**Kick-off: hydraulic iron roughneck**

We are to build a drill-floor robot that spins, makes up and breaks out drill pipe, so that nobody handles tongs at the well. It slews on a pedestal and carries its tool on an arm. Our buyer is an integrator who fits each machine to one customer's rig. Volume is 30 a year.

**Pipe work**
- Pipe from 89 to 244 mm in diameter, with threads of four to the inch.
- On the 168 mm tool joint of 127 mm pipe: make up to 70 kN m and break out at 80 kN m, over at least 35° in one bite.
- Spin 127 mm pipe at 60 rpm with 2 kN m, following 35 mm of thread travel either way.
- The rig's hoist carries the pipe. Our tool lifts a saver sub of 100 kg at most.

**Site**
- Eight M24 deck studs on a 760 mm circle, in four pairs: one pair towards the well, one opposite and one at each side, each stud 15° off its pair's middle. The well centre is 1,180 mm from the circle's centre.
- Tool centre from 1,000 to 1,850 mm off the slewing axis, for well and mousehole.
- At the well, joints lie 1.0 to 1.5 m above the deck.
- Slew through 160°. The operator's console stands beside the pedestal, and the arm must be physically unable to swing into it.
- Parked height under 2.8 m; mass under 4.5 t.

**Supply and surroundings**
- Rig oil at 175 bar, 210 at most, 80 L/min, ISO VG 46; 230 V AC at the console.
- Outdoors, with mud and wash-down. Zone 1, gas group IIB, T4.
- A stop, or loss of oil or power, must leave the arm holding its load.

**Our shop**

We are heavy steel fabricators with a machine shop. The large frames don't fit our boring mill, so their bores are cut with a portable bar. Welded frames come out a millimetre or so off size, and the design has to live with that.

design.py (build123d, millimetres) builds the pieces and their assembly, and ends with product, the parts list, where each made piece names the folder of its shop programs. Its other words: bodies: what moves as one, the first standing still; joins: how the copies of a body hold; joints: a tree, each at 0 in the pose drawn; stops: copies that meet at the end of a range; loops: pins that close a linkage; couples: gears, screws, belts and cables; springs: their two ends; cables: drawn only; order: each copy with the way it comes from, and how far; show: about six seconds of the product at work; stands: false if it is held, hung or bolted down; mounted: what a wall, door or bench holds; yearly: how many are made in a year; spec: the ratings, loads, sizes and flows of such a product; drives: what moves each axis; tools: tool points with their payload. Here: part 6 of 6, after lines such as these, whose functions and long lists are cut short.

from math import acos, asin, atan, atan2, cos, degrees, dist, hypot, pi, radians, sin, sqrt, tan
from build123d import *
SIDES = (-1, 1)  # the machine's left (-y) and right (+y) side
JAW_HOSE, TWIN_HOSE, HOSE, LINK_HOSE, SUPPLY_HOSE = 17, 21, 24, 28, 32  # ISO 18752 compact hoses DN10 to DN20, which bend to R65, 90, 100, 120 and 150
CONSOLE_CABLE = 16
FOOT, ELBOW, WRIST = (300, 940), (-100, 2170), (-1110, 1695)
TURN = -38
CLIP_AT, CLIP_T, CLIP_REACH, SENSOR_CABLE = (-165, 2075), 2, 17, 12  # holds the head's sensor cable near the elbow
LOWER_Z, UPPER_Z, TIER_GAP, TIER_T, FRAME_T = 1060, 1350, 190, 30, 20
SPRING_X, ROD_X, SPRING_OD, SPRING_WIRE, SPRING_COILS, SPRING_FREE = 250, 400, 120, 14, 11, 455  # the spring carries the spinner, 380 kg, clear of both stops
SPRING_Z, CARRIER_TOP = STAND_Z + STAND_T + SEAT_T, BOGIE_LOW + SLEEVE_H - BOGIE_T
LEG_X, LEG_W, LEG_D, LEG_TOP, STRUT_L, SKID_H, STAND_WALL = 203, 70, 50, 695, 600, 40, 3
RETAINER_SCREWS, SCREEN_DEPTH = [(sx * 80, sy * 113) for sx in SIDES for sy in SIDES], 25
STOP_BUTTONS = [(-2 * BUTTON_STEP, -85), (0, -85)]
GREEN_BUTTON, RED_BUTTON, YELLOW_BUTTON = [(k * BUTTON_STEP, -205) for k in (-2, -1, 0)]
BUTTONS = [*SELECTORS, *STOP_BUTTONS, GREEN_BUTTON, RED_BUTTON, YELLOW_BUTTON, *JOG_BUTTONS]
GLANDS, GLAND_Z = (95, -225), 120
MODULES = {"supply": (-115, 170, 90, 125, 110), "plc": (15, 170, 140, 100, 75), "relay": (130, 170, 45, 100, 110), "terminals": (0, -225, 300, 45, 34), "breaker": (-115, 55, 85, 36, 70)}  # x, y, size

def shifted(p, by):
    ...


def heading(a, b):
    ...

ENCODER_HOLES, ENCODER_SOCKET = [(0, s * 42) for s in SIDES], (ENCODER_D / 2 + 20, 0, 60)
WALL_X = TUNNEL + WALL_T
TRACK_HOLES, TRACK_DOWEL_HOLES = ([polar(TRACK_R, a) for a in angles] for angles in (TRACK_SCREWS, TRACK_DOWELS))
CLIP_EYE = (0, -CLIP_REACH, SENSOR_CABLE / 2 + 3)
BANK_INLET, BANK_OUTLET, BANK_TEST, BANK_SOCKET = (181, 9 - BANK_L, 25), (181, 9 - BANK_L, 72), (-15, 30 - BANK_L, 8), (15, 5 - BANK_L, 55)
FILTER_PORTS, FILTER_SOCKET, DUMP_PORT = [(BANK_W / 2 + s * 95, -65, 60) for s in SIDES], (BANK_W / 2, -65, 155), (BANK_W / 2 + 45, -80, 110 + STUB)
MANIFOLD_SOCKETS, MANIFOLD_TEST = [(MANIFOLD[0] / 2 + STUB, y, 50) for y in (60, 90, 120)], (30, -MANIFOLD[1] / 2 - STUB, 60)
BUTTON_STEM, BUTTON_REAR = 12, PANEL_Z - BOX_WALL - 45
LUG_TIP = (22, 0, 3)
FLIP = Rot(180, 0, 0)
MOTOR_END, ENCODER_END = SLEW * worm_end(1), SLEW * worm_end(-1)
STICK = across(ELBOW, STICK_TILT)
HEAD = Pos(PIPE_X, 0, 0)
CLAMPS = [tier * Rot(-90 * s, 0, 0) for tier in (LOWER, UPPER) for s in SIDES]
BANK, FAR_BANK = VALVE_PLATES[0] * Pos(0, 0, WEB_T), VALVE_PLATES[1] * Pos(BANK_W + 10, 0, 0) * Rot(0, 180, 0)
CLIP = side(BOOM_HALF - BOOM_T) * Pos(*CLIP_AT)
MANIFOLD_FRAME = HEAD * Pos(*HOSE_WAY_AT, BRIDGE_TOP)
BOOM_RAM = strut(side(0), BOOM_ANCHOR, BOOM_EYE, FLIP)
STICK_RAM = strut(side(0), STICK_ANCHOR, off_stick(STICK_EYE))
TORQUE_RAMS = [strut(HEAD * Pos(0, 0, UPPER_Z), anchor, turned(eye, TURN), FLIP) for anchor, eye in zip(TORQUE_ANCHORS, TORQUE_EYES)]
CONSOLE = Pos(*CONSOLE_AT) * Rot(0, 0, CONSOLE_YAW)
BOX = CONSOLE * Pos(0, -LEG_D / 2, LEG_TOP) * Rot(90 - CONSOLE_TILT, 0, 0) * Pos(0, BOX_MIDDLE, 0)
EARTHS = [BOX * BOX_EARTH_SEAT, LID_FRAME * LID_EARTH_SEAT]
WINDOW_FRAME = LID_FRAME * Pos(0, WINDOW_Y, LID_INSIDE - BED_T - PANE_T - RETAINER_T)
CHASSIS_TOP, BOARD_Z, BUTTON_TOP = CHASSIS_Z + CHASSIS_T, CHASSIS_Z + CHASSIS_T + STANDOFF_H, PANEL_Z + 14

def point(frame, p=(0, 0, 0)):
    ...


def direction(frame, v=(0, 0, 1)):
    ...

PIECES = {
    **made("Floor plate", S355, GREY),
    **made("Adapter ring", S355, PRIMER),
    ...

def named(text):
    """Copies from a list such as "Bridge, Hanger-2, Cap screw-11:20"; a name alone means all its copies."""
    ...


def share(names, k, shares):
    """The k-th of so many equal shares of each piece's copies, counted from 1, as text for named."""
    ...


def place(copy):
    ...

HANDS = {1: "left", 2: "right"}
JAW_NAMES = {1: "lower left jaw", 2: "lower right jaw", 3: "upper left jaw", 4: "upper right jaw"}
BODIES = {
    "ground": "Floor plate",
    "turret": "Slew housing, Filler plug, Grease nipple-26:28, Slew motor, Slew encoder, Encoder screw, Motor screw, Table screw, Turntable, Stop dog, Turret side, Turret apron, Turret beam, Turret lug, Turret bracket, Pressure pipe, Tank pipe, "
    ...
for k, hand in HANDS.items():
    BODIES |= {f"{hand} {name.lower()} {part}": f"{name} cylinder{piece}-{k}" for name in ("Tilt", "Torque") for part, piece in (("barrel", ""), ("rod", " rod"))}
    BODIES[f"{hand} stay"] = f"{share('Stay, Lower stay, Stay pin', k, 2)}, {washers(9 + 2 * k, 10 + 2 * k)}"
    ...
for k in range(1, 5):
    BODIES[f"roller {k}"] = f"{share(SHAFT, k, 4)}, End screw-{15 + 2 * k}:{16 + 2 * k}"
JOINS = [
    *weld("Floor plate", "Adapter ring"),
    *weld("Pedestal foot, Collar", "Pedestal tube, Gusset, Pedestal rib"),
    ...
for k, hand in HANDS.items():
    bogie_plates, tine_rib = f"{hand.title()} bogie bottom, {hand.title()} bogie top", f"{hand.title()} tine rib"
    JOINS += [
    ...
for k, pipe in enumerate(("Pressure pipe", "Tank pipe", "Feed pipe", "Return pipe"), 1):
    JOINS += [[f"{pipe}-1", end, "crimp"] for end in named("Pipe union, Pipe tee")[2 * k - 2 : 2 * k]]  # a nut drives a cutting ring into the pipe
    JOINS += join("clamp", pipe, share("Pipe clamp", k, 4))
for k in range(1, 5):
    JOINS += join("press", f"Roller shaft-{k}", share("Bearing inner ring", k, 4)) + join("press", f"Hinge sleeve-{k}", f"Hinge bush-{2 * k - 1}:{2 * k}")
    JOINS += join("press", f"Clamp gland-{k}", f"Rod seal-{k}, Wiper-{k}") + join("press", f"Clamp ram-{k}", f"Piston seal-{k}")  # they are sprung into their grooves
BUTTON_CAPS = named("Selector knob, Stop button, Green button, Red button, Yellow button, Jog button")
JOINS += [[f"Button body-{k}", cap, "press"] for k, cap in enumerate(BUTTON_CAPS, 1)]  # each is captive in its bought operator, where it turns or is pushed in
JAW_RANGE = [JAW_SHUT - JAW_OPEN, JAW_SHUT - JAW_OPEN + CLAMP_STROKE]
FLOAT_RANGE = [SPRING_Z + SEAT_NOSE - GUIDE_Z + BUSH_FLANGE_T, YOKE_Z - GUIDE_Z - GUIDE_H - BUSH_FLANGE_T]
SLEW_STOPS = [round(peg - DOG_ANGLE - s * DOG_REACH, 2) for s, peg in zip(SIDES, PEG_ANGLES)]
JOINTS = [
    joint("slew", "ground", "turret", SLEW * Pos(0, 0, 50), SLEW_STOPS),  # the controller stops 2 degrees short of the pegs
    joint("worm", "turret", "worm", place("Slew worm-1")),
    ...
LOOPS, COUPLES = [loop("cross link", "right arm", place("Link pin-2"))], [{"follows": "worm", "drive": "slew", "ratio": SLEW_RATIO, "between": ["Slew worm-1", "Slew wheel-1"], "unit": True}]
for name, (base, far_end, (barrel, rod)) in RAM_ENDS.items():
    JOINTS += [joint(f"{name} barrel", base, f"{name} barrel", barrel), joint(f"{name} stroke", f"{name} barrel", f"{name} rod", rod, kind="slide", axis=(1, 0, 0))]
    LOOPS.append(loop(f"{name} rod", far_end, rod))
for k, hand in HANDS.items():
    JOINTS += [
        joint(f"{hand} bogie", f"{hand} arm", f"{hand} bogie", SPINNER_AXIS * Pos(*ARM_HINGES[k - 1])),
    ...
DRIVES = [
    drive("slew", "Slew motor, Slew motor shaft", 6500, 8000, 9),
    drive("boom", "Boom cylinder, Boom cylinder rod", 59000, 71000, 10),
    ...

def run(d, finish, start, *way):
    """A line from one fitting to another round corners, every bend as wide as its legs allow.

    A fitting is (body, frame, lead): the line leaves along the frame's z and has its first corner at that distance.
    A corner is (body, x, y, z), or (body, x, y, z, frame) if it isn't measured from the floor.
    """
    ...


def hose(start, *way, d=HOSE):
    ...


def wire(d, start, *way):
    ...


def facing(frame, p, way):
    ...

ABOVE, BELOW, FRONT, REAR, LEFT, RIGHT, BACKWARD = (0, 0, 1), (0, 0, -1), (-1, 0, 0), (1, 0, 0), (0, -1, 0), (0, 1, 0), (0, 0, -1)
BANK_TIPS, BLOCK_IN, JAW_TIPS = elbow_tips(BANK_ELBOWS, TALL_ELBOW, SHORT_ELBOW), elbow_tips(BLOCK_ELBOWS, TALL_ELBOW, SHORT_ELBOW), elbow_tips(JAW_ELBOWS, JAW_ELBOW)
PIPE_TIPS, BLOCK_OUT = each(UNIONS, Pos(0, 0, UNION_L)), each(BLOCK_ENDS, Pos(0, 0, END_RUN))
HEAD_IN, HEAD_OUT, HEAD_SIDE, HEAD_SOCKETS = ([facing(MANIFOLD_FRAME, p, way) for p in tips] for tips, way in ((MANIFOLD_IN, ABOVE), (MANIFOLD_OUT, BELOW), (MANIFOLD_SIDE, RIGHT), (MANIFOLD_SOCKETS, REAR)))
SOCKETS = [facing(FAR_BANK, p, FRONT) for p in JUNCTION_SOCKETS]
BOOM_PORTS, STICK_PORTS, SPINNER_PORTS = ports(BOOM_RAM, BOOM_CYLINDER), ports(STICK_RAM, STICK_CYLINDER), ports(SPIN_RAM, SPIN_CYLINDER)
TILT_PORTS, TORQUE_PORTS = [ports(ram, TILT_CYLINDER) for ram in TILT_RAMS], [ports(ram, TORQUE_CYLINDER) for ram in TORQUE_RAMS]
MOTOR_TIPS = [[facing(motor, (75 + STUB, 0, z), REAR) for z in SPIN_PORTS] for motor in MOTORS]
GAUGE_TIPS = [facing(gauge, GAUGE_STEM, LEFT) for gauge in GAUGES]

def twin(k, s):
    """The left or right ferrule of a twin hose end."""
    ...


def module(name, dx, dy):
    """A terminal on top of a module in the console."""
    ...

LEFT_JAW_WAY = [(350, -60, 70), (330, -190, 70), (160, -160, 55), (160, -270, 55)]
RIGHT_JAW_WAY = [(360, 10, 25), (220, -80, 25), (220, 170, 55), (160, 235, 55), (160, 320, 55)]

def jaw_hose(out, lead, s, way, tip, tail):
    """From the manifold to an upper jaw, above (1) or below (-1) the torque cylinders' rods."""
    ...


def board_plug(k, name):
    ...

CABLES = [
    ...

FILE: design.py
    # spin motors, with a loop of slack for the head's tilt
    *[hose(("stick", twin(j, -1), 105), ("stick", -605 + 17 * j, -285 + 22 * j, 1865 - 24 * j), ("carrier", -785 - 23 * j, -385, 1840 - 23 * j), ("carrier", -850 - 22 * j, -345, 2150 - 29 * j), ("left bogie", MOTOR_TIPS[0][1 - j], 230 - 70 * j), d=TWIN_HOSE) for j in (0, 1)],
    hose(("stick", twin(0, 1), 200), ("stick", -805, 135, 2175), ("stick", -650, 210, 1985), ("carrier", -850, 330, 2090), ("right bogie", MOTOR_TIPS[1][1], 250), d=TWIN_HOSE),
    hose(("stick", twin(1, 1), 35), ("stick", -765, -275, 2165), ("stick", -890, -165, 2105), ("stick", -635, 225, 2025), ("carrier", -865, 380, 2105), ("right bogie", MOTOR_TIPS[1][0], 155), d=TWIN_HOSE),
    # down to the head, likewise
    *[
        hose(
            ("stick", BLOCK_OUT[2 + j], 135 - 21 * (j % 2)), ("stick", -680 + 24 * (j % 2), -240 + 24 * j, 1880 - 3 * (j % 2)), ("stick", -365, -250 + 28 * j, 1935),
            ("head", -380, -220 + 36 * j, 1685), ("head", HEAD_IN[j], 130),
        )
        for j in range(6)
    ],
    *[hose(("stick", BLOCK_OUT[8 + j], 145 - 21 * j), ("stick", -665 + 23 * j, -65 + 33 * j, 1955), ("carrier", -630, -16 + 27 * j, 1695 - 29 * j), ("carrier", -430, 31 + 70 * j, 1675), ("spinner barrel", SPINNER_PORTS[1 - j], 220)) for j in (0, 1)],
    hose(("stick", twin(10, -1), 145), ("stick", -825, -200, 2260), ("left tilt barrel", TILT_PORTS[0][0], 185), d=TWIN_HOSE),
    hose(("stick", twin(11, -1), 115), ("stick", -825, -155, 2225), ("left tilt barrel", TILT_PORTS[0][1], 155), d=TWIN_HOSE),
    *[hose(("stick", twin(10 + j, 1), 120 - 20 * j), ("stick", -790, 250, 2260 - 30 * j), ("right tilt barrel", TILT_PORTS[1][j], 190), d=TWIN_HOSE) for j in (0, 1)],
    # the upper jaws' hoses pass between the torque cylinders, then between walls and eye bosses; their loops behind the throat wall are the slack for the wrench's stroke
    *[jaw_hose(out, lead, s, LEFT_JAW_WAY, tip, 85) for out, lead, s, tip in ((0, 140, 1, 5), (1, 255, -1, 4))],
    *[jaw_hose(out, lead, s, RIGHT_JAW_WAY, tip, 30) for out, lead, s, tip in ((3, 110, 1, 6), (2, 160, -1, 7))],
    # the lower jaws' go on down through the lower tier's hose way
    *[hose(("head", HEAD_OUT[4 + j], 60), ("head", 547, -180 + 25 * j, 1280, HEAD), ("head", 547, -180 + 25 * j, LOWER_Z + 20 - 40 * j, HEAD), ("head", JAW_TIPS[1 - j], 130), d=JAW_HOSE) for j in (0, 1)],
    *[hose(("head", HEAD_OUT[6 + j], 65), ("head", 545, -130 + 23 * j, 1280, HEAD), ("head", 550, -125 + 25 * j, LOWER_Z - 20 + 39 * j, HEAD), ("head", 545, 240, LOWER_Z - 20 + 40 * j, HEAD), ("head", JAW_TIPS[3 - j], 130), d=JAW_HOSE) for j in (0, 1)],
    # torque cylinders
    *[hose(("head", HEAD_SIDE[3 - 2 * j], 330), ("head", 590 - 75 * j, 355, 1225, HEAD), ("left torque barrel", TORQUE_PORTS[0][j], 80), d=TWIN_HOSE) for j in (0, 1)],
    *[hose(("head", HEAD_SIDE[2 - 2 * j], 270), ("head", 640 - 70 * j, 300, 1350, HEAD), ("right torque barrel", TORQUE_PORTS[1][j], 110), d=TWIN_HOSE) for j in (0, 1)],
    # gauge lines
    hose(("boom", GAUGE_TIPS[0], 230), ("boom", facing(BANK, BANK_TEST, FRONT), 110), d=8),
    hose(("head", GAUGE_TIPS[1], 170), ("head", facing(MANIFOLD_FRAME, MANIFOLD_TEST, LEFT), 170), d=8),
    # junction box to the machine
    wire(14, ("boom", SOCKETS[0], 170), ("boom", 600, -200, 1130), ("boom", 470, -267, 1080), ("boom", facing(BANK, BANK_SOCKET, LEFT), 90)),
    wire(8, ("boom", SOCKETS[7], 60), ("boom", 400, 430, 1450), ("boom", FAR_BANK * Pos(*FILTER_SOCKET), 70)),
    wire(8, ("boom", SOCKETS[2], 200), ("turret", 660, 20, 900), ("turret", 600, -60, 560), ("turret", facing(ENCODER_END, ENCODER_SOCKET, REAR), 110)),
    wire(8, ("boom", SOCKETS[4], 190), ("boom barrel", BOOM_PORTS[2], 160)),
    wire(8, ("boom", SOCKETS[6], 60), ("boom", 420, 140, 1440), ("boom", -230, 130, 1520), ("stick barrel", STICK_PORTS[2], 70)),
    wire(
        SENSOR_CABLE, ("boom", SOCKETS[5], 110), ("boom", 415, 120, 1545), ("boom", 40, 120, 1735), *[("boom", x, *CLIP_EYE[1:], CLIP) for x in (110, 15, -15, -100)], ("stick", -315, 135, 1875),
        ("head", -300, 190, 1400), ("head", -330, 20, 1570), ("head", HEAD_SOCKETS[0], 100),
    ),
    wire(8, ("boom", SOCKETS[3], 150), ("boom", 490, 160, 1560), ("boom", 0, 165, 1750), ("stick", -400, 165, 1900), ("stick", -730, 300, 1900), ("stick", -760, 350, 2190), ("right tilt barrel", TILT_PORTS[1][2], 80)),
    wire(8, ("head", HEAD_SOCKETS[1], 70), ("head", 730, 200, 1540, HEAD), ("head", 720, 220, 1300, HEAD), ("right torque barrel", TORQUE_PORTS[1][2], 60)),
    wire(8, ("head", HEAD_SOCKETS[2], 50), ("carrier", -560, 75, 1680), ("spinner barrel", SPINNER_PORTS[2], 80)),
    # console to the machine, and mains
    run(
        CONSOLE_CABLE, "white plastic", ("ground", module("terminals", 110, 0), GLAND_Z - CHASSIS_TOP - MODULES["terminals"][4]), ("ground", 445, GLANDS[1], GLAND_Z, BOX), ("ground", 310, -1830, 8), ("ground", 700, -1300, 8), ("ground", 760, 480, 8),
        ("turret", 640, 520, 700), ("boom", SOCKETS[1], 260),
    ),
    wire(
        CONSOLE_CABLE, ("ground", module("terminals", 50, 0), 70), ("ground", 150, -100, 120, BOX), *[("ground", x, GLANDS[0], GLAND_Z, BOX) for x in (150, 210, 295, 365)], ("ground", 310, 40, -120, BOX),
        ("ground", LEG_X - 20, 90, 600, CONSOLE), ("ground", LEG_X - 60, 90, 8, CONSOLE), ("ground", facing(CONSOLE, (LEG_X - 60, 520, 8), LEFT), 200),
    ),
    # inside the console
    wire(8, ("ground", module("terminals", -135, 0), 35), ("ground", -190, -130, 110, BOX), ("ground", -190, -20, 135, BOX), ("ground", module("breaker", -32, -6), 36)),
    wire(8, ("ground", module("breaker", -8, 6), 68), ("ground", module("supply", -30, -45), 28)),
    run(4, "#7fa82a plastic", ("ground", module("terminals", -120, -12), 60), ("ground", -185, -220, 127, BOX), ("ground", facing(EARTHS[0], LUG_TIP, REAR), 25)),
    run(4, "#7fa82a plastic", ("ground", module("terminals", -110, -15), 40), ("ground", -20, -275, 110, BOX), ("ground", 20, -275, 170, BOX), ("ground", facing(EARTHS[1], LUG_TIP, REAR), 120)),
    wire(5, ("ground", module("supply", 25, 40), 22), ("ground", module("relay", 0, 35), 22)),
    wire(5, ("ground", module("supply", 25, 10), 22), ("ground", module("plc", -30, 10), 57)),
    wire(5, ("ground", module("plc", 40, 20), 20), ("ground", WINDOW_FRAME * Pos(20, 20, -SCREEN_DEPTH) * FLIP, 20)),
    wire(10, ("ground", module("plc", 58, -35), 40), ("ground", 62, -100, 125, BOX), ("ground", module("terminals", 80, 0), 45)),
    wire(4, ("ground", module("relay", 14, -40), 22), ("ground", 190, -60, 110, BOX), ("ground", module("terminals", 138, 0), 20)),
    *[wire(5, ("ground", module("relay", -16 + 8 * k, -42), 20), ("ground", board_plug(k, "supply"), 100)) for k in range(3)],
    *[wire(6, ("ground", module("plc", -45 + 40 * k, -42), 22), ("ground", board_plug(k, "inputs"), 70)) for k in range(3)],
    *[wire(8, ("ground", board_plug(k, "outputs"), 55), ("ground", module("terminals", -100 + 60 * k, 0), 30)) for k in range(3)],
    *[wire(4, ("ground", BOX * Pos(*p, BUTTON_REAR) * FLIP, 16), ("ground", p[0] + 36, 50, BUTTON_REAR - 14, BOX), ("ground", module("relay", 12 * k, -20 + 20 * k), 22)) for k, p in enumerate(STOP_BUTTONS)],
    *[wire(3, ("ground", BOX * Pos(*p, BUTTON_REAR) * FLIP, 22 + k), ("ground", module("plc", -60 + 8 * k, -20), 48 - k)) for k, p in enumerate(sorted(set(BUTTONS) - {*STOP_BUTTONS, YELLOW_BUTTON}))],
    wire(4, ("ground", BOX * Pos(*YELLOW_BUTTON, BUTTON_REAR) * FLIP, 16), ("ground", 175, -190, BUTTON_REAR - 16, BOX), ("ground", 175, 120, BUTTON_REAR - 12, BOX), ("ground", module("relay", 12, 18), 22)),
    wire(4, ("ground", module("relay", -14, 15), 18), ("ground", module("plc", 58, 5), 53)),
]

# ================================================================ order of assembly
def put(text, axis=(0, 0, 1), travel=150):
    """A step for each copy; it comes from that direction of its own frame."""
    return [{"put": [copy], "from": direction(place(copy), axis), "travel": travel} for copy in named(text)]


def screw(text, travel=80):
    """Copies that go in along their own axis and don't touch each other: a step for each direction."""
    ways = {}
    for copy in named(text):
        ways.setdefault(tuple(round(c, 4) + 0.0 for c in direction(place(copy))), []).append(copy)
    return [{"put": names, "from": direction(place(names[0])), "travel": travel} for names in ways.values()]


def bring(text, way, travel=300):
    """Copies, or a group, that come in together from a direction of the machine."""
    return [{"put": [text] if text[0] == "@" else named(text), "from": list(way), "travel": travel}]


def thread_in(text, *moves):
    """Copies that are brought in by several straight moves, each a direction and a distance from their place outward."""
    return [{"put": named(text), "path": [[round(c * far, 3) for c in way] for way, far in moves]}]


def first(text):
    return [{"put": named(text)}]


def group(name, *steps):
    return [{"group": name, "steps": [step for some in steps for step in some]}]


def pivot_pins(a, b):
    return screw(f"Pivot pin-{a}:{b}", 120) + screw(f"Flange screw-{4 * a - 3}:{4 * b}", 40) + screw(f"Grease nipple-{a}:{b}", 20)


def end_washers(a, b):
    return screw(f"End washer-{a}:{b}", 20) + screw(f"End screw-{a}:{b}", 40)


def cylinder_pins(pins, a, b):
    return screw(pins, 300) + screw(f"End washer-{a}:{b}", 200) + screw(f"End screw-{a}:{b}", 200)


def tilt_pins(a, b):
    pins = [step for copy in named(f"Tilt pin-{a}:{b}") for step in thread_in(copy, (direction(place(copy)), 70), (STICK_UP, 400))]
    return pins + screw(f"Tilt screw-{2 * a - 1}:{2 * b}", 25)


def wound(text):
    """Guide tape, which is laid round in its groove."""
    return [{"put": [copy], "in_place": "wound"} for copy in named(text)]


def both(name, a=1, travel=300):
    return bring(f"{name}-{a}", LEFT, travel) + bring(f"{name}-{a + 1}", RIGHT, travel)


def liners(k):
    """Those of one tier, with their shims, screws and nipples."""
    return put(share("Liner shim, Liner", k, 2), (1, 0, 0), 320) + screw(share("Liner screw", k, 2), 450) + screw(f"Grease nipple-{11 + 4 * k}:{14 + 4 * k}", 20)


def cartridge(k):
    """One jaw with its ram and cap, built on the bench and slid into its tunnel."""
    own, out = lambda names: share(names, k, 4), direction(CLAMPS[k - 1])
    ram = group(f"ram {k}", first(own("Clamp ram")), put(own("Piston seal"), travel=60), wound(own("Piston band")))
    gland = group(f"gland {k}", first(own("Clamp gland")), put(own("Rod seal, Wiper"), travel=40), wound(own("Rod band")))
    cap = group(f"cap {k}", first(own("Clamp cap")), put(own("Port seal"), BACKWARD, 20))
    steps = [first(own("Die holder")), ram, bring(f"@ram {k}", out, 200), put(own("Barrel seal"), travel=160), gland, bring(f"@gland {k}", out, 200), screw(own("Gland screw"), 160)]
    steps += [cap, bring(f"@cap {k}", out, 30), screw(own("Ram screw")), put(own("Die"), (0, 1, 0), 200), screw(own("Die screw"), 60)]
    return group(f"clamp {k}", *steps) + bring(f"@clamp {k}", out, 500) + screw(own("Cap screw"), 100) + screw(own("Jaw elbow"), 15)


def shoe_on(k, angle):
    """A shoe is threaded on from an end of the rail."""
    return [{"put": [f"Guide shoe-{k}"], "turn": {"at": point(HEAD), "axis": list(ABOVE), "angle": angle}, "from": list(ABOVE), "travel": 60}]

def bogie(k):
    hand = HANDS[k].title()
    steps = [first(f"{hand} bogie bottom"), put(f"Hinge sleeve-{2 + k}, Bogie pillar-{k}"), put(f"{hand} bogie top"), put(f"Stay bush-{2 * k}", BACKWARD, 40), screw(f"Hinge bush-{3 + 2 * k}:{4 + 2 * k}, Pinion bush-{k}, Grease nipple-{8 + k}", 50)]
    for j in (2 * k - 1, 2 * k):
        shaft = group(f"shaft {j}", first(f"Roller shaft-{j}"), put(f"Roller key-{j}", (1, 0, 0), 20))
        steps += [bring(f"Roller-{j}", (0, -SIDES[k - 1], 0), 150), shaft, bring(f"@shaft {j}", ABOVE)]
        for n, way in ((2 * j, ABOVE), (2 * j - 1, BELOW)):
            steps += [bring(f"Roller spacer-{n}", way, 130), bring(f"Bearing outer ring-{n}, Bearing inner ring-{n}", way, 100)]
        steps += [put(f"Roller gear-{j}"), screw(share("Shaft washer", j, 4), 20), screw(f"End screw-{15 + 2 * j}:{16 + 2 * j}", 40)]
    idler = group(f"idler {k}", first(f"Idler-{k}"), screw(f"Hinge bush-{7 + 2 * k}:{8 + 2 * k}", 50))
    return group(f"{HANDS[k]} bogie", *steps, put(f"Idler pin-{k}"), idler, bring(f"@idler {k}", ABOVE))


def spin_drive(k):
    bolts = [step for copy, way in zip(named(share("Motor bolt", k, 2)), (FRONT, REAR)) for step in thread_in(copy, (ABOVE, 36), (way, 100))]
    steps = [first(f"Gear lid-{k}"), bring(f"Spin motor-{k}, Spin motor shaft-{k}", ABOVE), bolts, screw(f"Grease nipple-{12 + k}", 20)]
    case = group(f"case {k}", first(f"Gear case-{k}"), screw(f"Dowel-{3 + 4 * k}:{6 + 4 * k}", 30))
    return put(f"Pinion-{k}") + case + bring(f"@case {k}", ABOVE, 150) + group(f"motor {k}", *steps) + bring(f"@motor {k}", ABOVE) + screw(share("Case screw", k, 2), 130)


def stay(k):
    upper = group(f"stay {k}", first(f"Stay-{k}"), screw(share("Stay pin", k, 2)))
    return upper + [{"put": [f"@stay {k}"], "path": [[0, 0, 55], [450, 0, 0]]}] + put(f"Lower stay-{k}", BACKWARD, 30) + end_washers(9 + 2 * k, 10 + 2 * k)


def spinner_arm(k):
    low, high, outside = 2 * k - 1, 2 * k, (0, SIDES[k - 1], 0)
    arm = group(f"arm {k}", first(f"Arm plate-{low}"), bring(f"Arm web-{k}", ABOVE), bring(f"Arm plate-{high}", ABOVE), screw(f"Link pin-{k}", 40))
    steps = arm + bring(f"@arm {k}", outside) + screw(f"Spinner pin-{k}", 320) + end_washers(4 + k, 4 + k)
    return steps + bogie(k) + bring(f"@{HANDS[k]} bogie", FRONT, 400) + screw(f"Spinner pin-{2 + k}", 320) + end_washers(6 + k, 6 + k) + stay(k) + spin_drive(k)


STICK_UP, STICK_DOWN, STICK_REAR = direction(STICK), direction(STICK, BACKWARD), direction(STICK, (1, 0, 0))
PEDESTAL = group("pedestal", first("Pedestal foot"), put("Pedestal tube"), put("Gusset, Pedestal rib", (1, 0, 0)), put("Collar"), screw("Stop peg", 20), screw("Peg screw", 110))
TURRET = group(
    "turret", first("Turntable"), bring("Turret beam", ABOVE), bring("Turret lug-1", ABOVE), bring("Turret lug-2", ABOVE), screw("Pin keeper-1", 20), both("Turret side"), put("Turret apron"), screw("Pivot boss-1:2"),
    both("Turret bracket"), put("Stop dog"), screw("Pipe clamp-1:4", 20), put("Pressure pipe, Tank pipe", (-1, 0, 0), 400), screw("Clamp cover-1:4", 20), screw("Pipe screw-1:8", 60), screw("Pipe union-1:4", 40),
    bring("Slew wheel, Slew housing, Slew worm", BELOW), screw("Table screw", 300), screw("Filler plug, Grease nipple-26:28", 20),
    bring("Slew motor, Slew motor shaft", RIGHT, 100), screw("Motor screw-1:2", 40), put("Coupling disc", travel=40),
    group("encoder", first("Slew encoder, Slew encoder shaft"), put("Coupling hub", BACKWARD, 20), screw("Hub screw", 15)), bring("@encoder", LEFT, 60), screw("Encoder screw", 30),
)
BOOM = group(
    "boom", group("foot tube", first("Boom tube-1"), both("Foot lug"), screw("Pin keeper-3", 20)), group("crown tube", first("Boom tube-2"), both("Crown lug"), screw("Pin keeper-2", 20)),
    first("Boom side-2"), bring("@foot tube", LEFT), bring("@crown tube", LEFT),
    bring("Boom side-1", LEFT), put("Boom front"), put("Boom back", BACKWARD), both("Valve plate"), both("Boom bracket"), screw("Pipe clamp-5:8", 20),
    put("Feed pipe, Return pipe", (-1, 0, 0), 400), screw("Clamp cover-5:8", 20), screw("Pipe screw-9:16", 60), screw("Pipe union-5:7, Pipe tee", 40), screw("Pivot bush-1:4", 60), screw("Grommet, Cable clip", 40), screw("Clip screw", 20),
)
FORK = group(
    "stick", first("Stick bulkhead"), bring("Elbow plate-1", STICK_REAR), bring("Elbow plate-2", STICK_REAR), bring("Stick diaphragm", STICK_UP), bring("Stick lug-1", STICK_REAR), bring("Stick lug-2", STICK_REAR),
    both("Tine plate"), bring("Stick roof", STICK_UP), bring("Stick floor", STICK_DOWN), both("Shoulder plate"), both("Shoulder rib"), bring("Left tine rib", LEFT), bring("Right tine rib", RIGHT), both("Knuckle"),
    screw("Pivot boss-3:4"), put("Tilt boss", BACKWARD), screw("Tilt lug-1:2, Pin keeper-4", 20),
)
LOWER_TIER = [
    first("Lower plate-1"), *[bring(copy, ABOVE) for copy in named(f"{share('Front wall, Rear wall, Throat wall', 1, 2)}, Frame side, Frame back, Lower plate-2, Post, Post head, Anchor foot")], bring("Gauge bracket", REAR),
    put("Centring plate-1"), screw("Plate screw-5:6", 40), liners(1), screw("Dowel-1:6", 30),
]
RAIL_AND_SHOES = group("rail", first("Guide track"), shoe_on(2, 162), shoe_on(3, 103), shoe_on(1, -65), screw("Grease nipple-23:25", 20))
UPPER_TIER = group(
    "upper tier", first("Upper plate-1"), *[bring(copy, ABOVE) for copy in named(f"{share('Front wall, Rear wall, Throat wall', 2, 2)}, Corner bar, Eye boss-1:2")],
    group("upper lid", first("Upper plate-2"), put("Eye boss-3:4")), bring("@upper lid", ABOVE), put("Centring plate-2"), screw("Plate screw-7:8", 40), liners(2), cartridge(3), cartridge(4),
    screw("Pull dowel", 30), RAIL_AND_SHOES, bring("@rail", BELOW), screw("Shoe screw"),
    *[bring(f"Torque cylinder-{k}, Torque cylinder rod-{k}", direction(TORQUE_RAMS[k - 1][0], (-1, 0, 0)), 900) for k in HANDS], screw("Torque pin", 250), screw("Pin screw-1:8", 40),
)
# They come in through a jaw's tunnel or behind it, and their key comes up through the lower plate
TRACK_SCREWS_IN = [step for copy, (x, y) in zip(named("Track screw"), TRACK_HOLES) for step in thread_in(copy, (BELOW, 60), (REAR, 235 * (x > WALL_X) - x), (RIGHT, 700 * y / abs(y)))]
BRIDGE = group(
    "bridge", first("Bridge"), *[bring(copy, ABOVE) for copy in named("Stand rib, Stand plate, Hanger, Jack boss")], screw("Hanger boss"), both("Cheek"), screw("Tie bar", 200), put("Anchor head"),
    screw("Tilt block", 20), screw("Tilt lug-3:4", 20), screw("Pivot bush-5:6", 60), screw("Spinner post, Spinner rod"), screw("Post screw"), screw("Jack nut", 20), screw("Jack screw", 150),
    *[bring(f"Tilt cylinder-{k}, Tilt cylinder rod-{k}", ABOVE) for k in HANDS], tilt_pins(3, 4),
)
SPINNER = group(
    "spinner", first("Carrier bottom"), put("Hinge sleeve-1:2, Hinge sleeve-5"), put("Carrier top"), put("Guide sleeve", travel=400), screw("Hinge bush-1:4, Post bush, Rod bush", 60), put("Stay bush-1, Stay bush-3", BACKWARD, 40),
    screw("Grease nipple-7:8, Grease nipple-11:12", 20), spinner_arm(1), spinner_arm(2), group("cross link", first("Cross link"), screw("Link bush", 30)), bring("@cross link", ABOVE), end_washers(15, 16),
    bring("Spinner cylinder, Spinner cylinder rod", REAR), screw("Spinner pin-5:6", 320), end_washers(9, 10),
)
WRENCH = group(
    "head", *LOWER_TIER, UPPER_TIER, bring("@upper tier", ABOVE, 400), TRACK_SCREWS_IN, cartridge(1), cartridge(2), screw("Guard, Shield", 30), screw("Plate screw-1:4, Shield screw", 40),
    BRIDGE, bring("@bridge", ABOVE), screw("Bridge screw"), [step for copy in named("Cheek shim") for step in bring(copy, REAR, 200)], screw("Cheek bolt"), screw("Anchor pin", 360), screw("Pin screw-9:16", 40),
    put("Head manifold"), screw("Manifold screw", 140), bring("Gauge-2, Gauge dial-2", LEFT, 30), put("Spring seat, Float spring", travel=700), SPINNER, bring("@spinner", ABOVE, 600), put("Yoke"), screw("Yoke screw"),
)
BOX_OUT = direction(BOX)
LID = group(
    "lid", first("Console lid"), put("Window bed, Window, Window frame", BACKWARD, 40), screw("Frame screw", 20), put("Screen", BACKWARD, 30), screw("Screen screw, Earth lug-2", 20), screw("Earth screw-2", 20),
    *[bring(f"Button body-{k}, {cap}", BOX_OUT, 80) for k, cap in enumerate(BUTTON_CAPS, 1)], screw("Legend plate, Rating plate", 20),
)
PANEL = group("chassis", first("Chassis"), [{**step, "from": direction(BOX, BACKWARD)} for step in screw("Standoff", 20)], screw("Power supply, PLC, Safety relay, Terminal strip, Circuit breaker, Driver board", 30), screw("Module screw, Board screw", 20))
STAND = group(
    "console", first("Skid-1"), put("Cross rail-1"), bring("Skid-2", direction(CONSOLE, (1, 0, 0))), put("Leg"), [step for copy in named("Cross rail-2:3") for step in bring(copy, direction(CONSOLE, (0, -1, 0)))], put("Strut"),
    put("Console box"), screw("Box screw"), screw("Earth lug-1", 20), screw("Earth screw-1", 20), PANEL, bring("@chassis", BOX_OUT), screw("Chassis screw", 30), screw("Cable gland", 30), LID, bring("@lid", BOX_OUT), screw("Lid screw", 40),
)
COLLAR_SCREWS = [step for copy in named("Collar screw") for step in thread_in(copy, (BELOW, 140), (Vector(*point(place(copy))[:2]).normalized(), 400))]
ORDER = [
    *first("Floor plate"), *put("Adapter ring"), *screw("Deck stud", 100), *screw("Deck nut", 40), *PEDESTAL, *bring("@pedestal", ABOVE), *screw("Foot bolt"), *TURRET, *bring("@turret", ABOVE), *COLLAR_SCREWS,
    *BOOM, *bring("@boom", ABOVE, 500), *pivot_pins(1, 2), *bring("Boom cylinder, Boom cylinder rod", direction(BOOM_RAM[0], (0, 1, 0))), *cylinder_pins("Turret pin, Cylinder pin-1", 1, 2),
    *bring("Stick cylinder, Stick cylinder rod", direction(STICK_RAM[0], (1, 0, 0)), 1100), *cylinder_pins("Cylinder pin-2", 3, 3), *FORK, *bring("@stick", direction(STICK_RAM[0], (1, 0, 0)), 500), *pivot_pins(3, 4), *cylinder_pins("Cylinder pin-3", 4, 4),
    *WRENCH, *bring("@head", FRONT, 900), *pivot_pins(5, 6), *tilt_pins(1, 2),
    *screw("Valve bank, Filter, Junction box", 40), *screw("Valve screw", 40), *bring("Gauge-1, Gauge dial-1", LEFT, 30), *put("Hose block"), *screw("Block screw", 100), *screw("Hose end, Twin hose end, Hose elbow", 15), *screw("Tall hose elbow", 15), *screw("Quick coupling", 30),
    *STAND, *bring("@console", ABOVE), *bring("Test stand", FRONT), *bring("Test pipe", ABOVE, 2500),
]


# ================================================================ the work cycle
def arm_to(back, up=0):
    """Boom, elbow and tilt that carry the level head so far back and up from the pipe."""
    def angles(wrist):
        a, b, c = dist(FOOT, ELBOW), dist(ELBOW, WRIST), dist(FOOT, wrist)
        return heading(FOOT, wrist) - degrees(acos((a * a + c * c - b * b) / (2 * a * c))), degrees(acos((a * a + b * b - c * c) / (2 * a * b)))

    boom, elbow = (new - old for new, old in zip(angles(shifted(WRIST, (back, up))), angles(WRIST)))
    return {"boom": round(boom, 2), "elbow": round(elbow, 2), "tilt": round(elbow - boom, 2)}


def jaws(travel, which=(1, 2, 3, 4)):
    return {JAW_NAMES[k]: travel for k in which}


CYCLE = [
    {"move": {"wrench": -TURN}, "seconds": 0.8},  # break the joint
    {"move": jaws(JAW_RANGE[0], (3, 4)), "seconds": 0.3},
    {"move": {"left spin": -1440, "right spin": -1440, "float": 22}, "seconds": 0.8, "steady": True},  # spin out
    {"move": {**jaws(JAW_RANGE[0]), "spinner clamp": 20, "float": 0}, "seconds": 0.4},
    {"move": arm_to(420), "seconds": 0.8},  # leave the well centre
    {"move": {"slew": -100}, "seconds": 1},
    {"move": arm_to(-600, 150), "seconds": 1},  # reach for the mousehole
    {"move": arm_to(420), "seconds": 0.8},
    {"move": {"slew": 0}, "seconds": 0.8},
    {"move": arm_to(0), "seconds": 0.7},
    {"move": {**jaws(0, (1, 2)), "spinner clamp": 0}, "seconds": 0.4},
    {"move": {"left spin": 0, "right spin": 0, "float": -22}, "seconds": 0.6, "steady": True},  # spin in, with the upper jaws open
    {"move": {**jaws(0, (3, 4)), "spinner clamp": 20, "float": 0}, "seconds": 0.3},
    {"move": {"wrench": 0}, "seconds": 0.8},  # make up
]
SHOW, pose = [], {name: 0 for step in CYCLE for name in step["move"]}
for step in CYCLE:
    pose = pose | step["move"]
    SHOW.append({**step, "move": pose})

product = {
    "name": "Hydraulic iron roughneck on a slewing pedestal arm",
    "yearly": 30,
    "pieces": PIECES,
    "bodies": {body: named(text) for body, text in BODIES.items()},
    "joins": JOINS,
    "joints": JOINTS,
    "stops": [
        *[{"joint": "slew", "at": angle, "between": ["Stop dog-1", f"Stop peg-{k}"]} for k, angle in enumerate(SLEW_STOPS, 1)],
        {"joint": "float", "at": FLOAT_RANGE[0], "between": ["Post bush-1", "Spring seat-1"]},
        {"joint": "float", "at": FLOAT_RANGE[1], "between": ["Post bush-2", "Yoke-1"]},
    ],
    "loops": LOOPS,
    "couples": COUPLES,
    "springs": [{"copy": "Float spring-1", "from": ["head", point(HEAD, (SPRING_X, 0, SPRING_Z))], "to": ["carrier", point(HEAD, (SPRING_X, 0, CARRIER_TOP))]}],
    "drives": DRIVES,
    "tools": [{"on": "Centring plate-1", "at": point(HEAD, (0, 0, (LOWER_Z + UPPER_Z) / 2)), "payload_kg": 100}],  # the hoist carries the pipe; the head lifts a saver sub at most
    "cables": CABLES,
    "order": ORDER,
    "show": SHOW,
    "stands": False,
    "mounted": ["Floor plate-1", *named("Deck stud"), "Test stand-1", "Skid-1", "Skid-2"],  # the console and the test stand by screws of the deck
    "spec": {
        "grams": 3400000,
        "volts": 230,
        "flows": [{"of": "oil", "bar": 175, "in": point(a, (0, 0, -5)), "out": point(b, (0, 0, -5)), "bore": 20} for a, b in zip(PIPE_TIPS[::2], PIPE_TIPS[1::2])],
        "loads": [{"in": "Die holder-1", "bar": 420}, {"in": "Pressure pipe-1", "bar": 210}],
    },
}
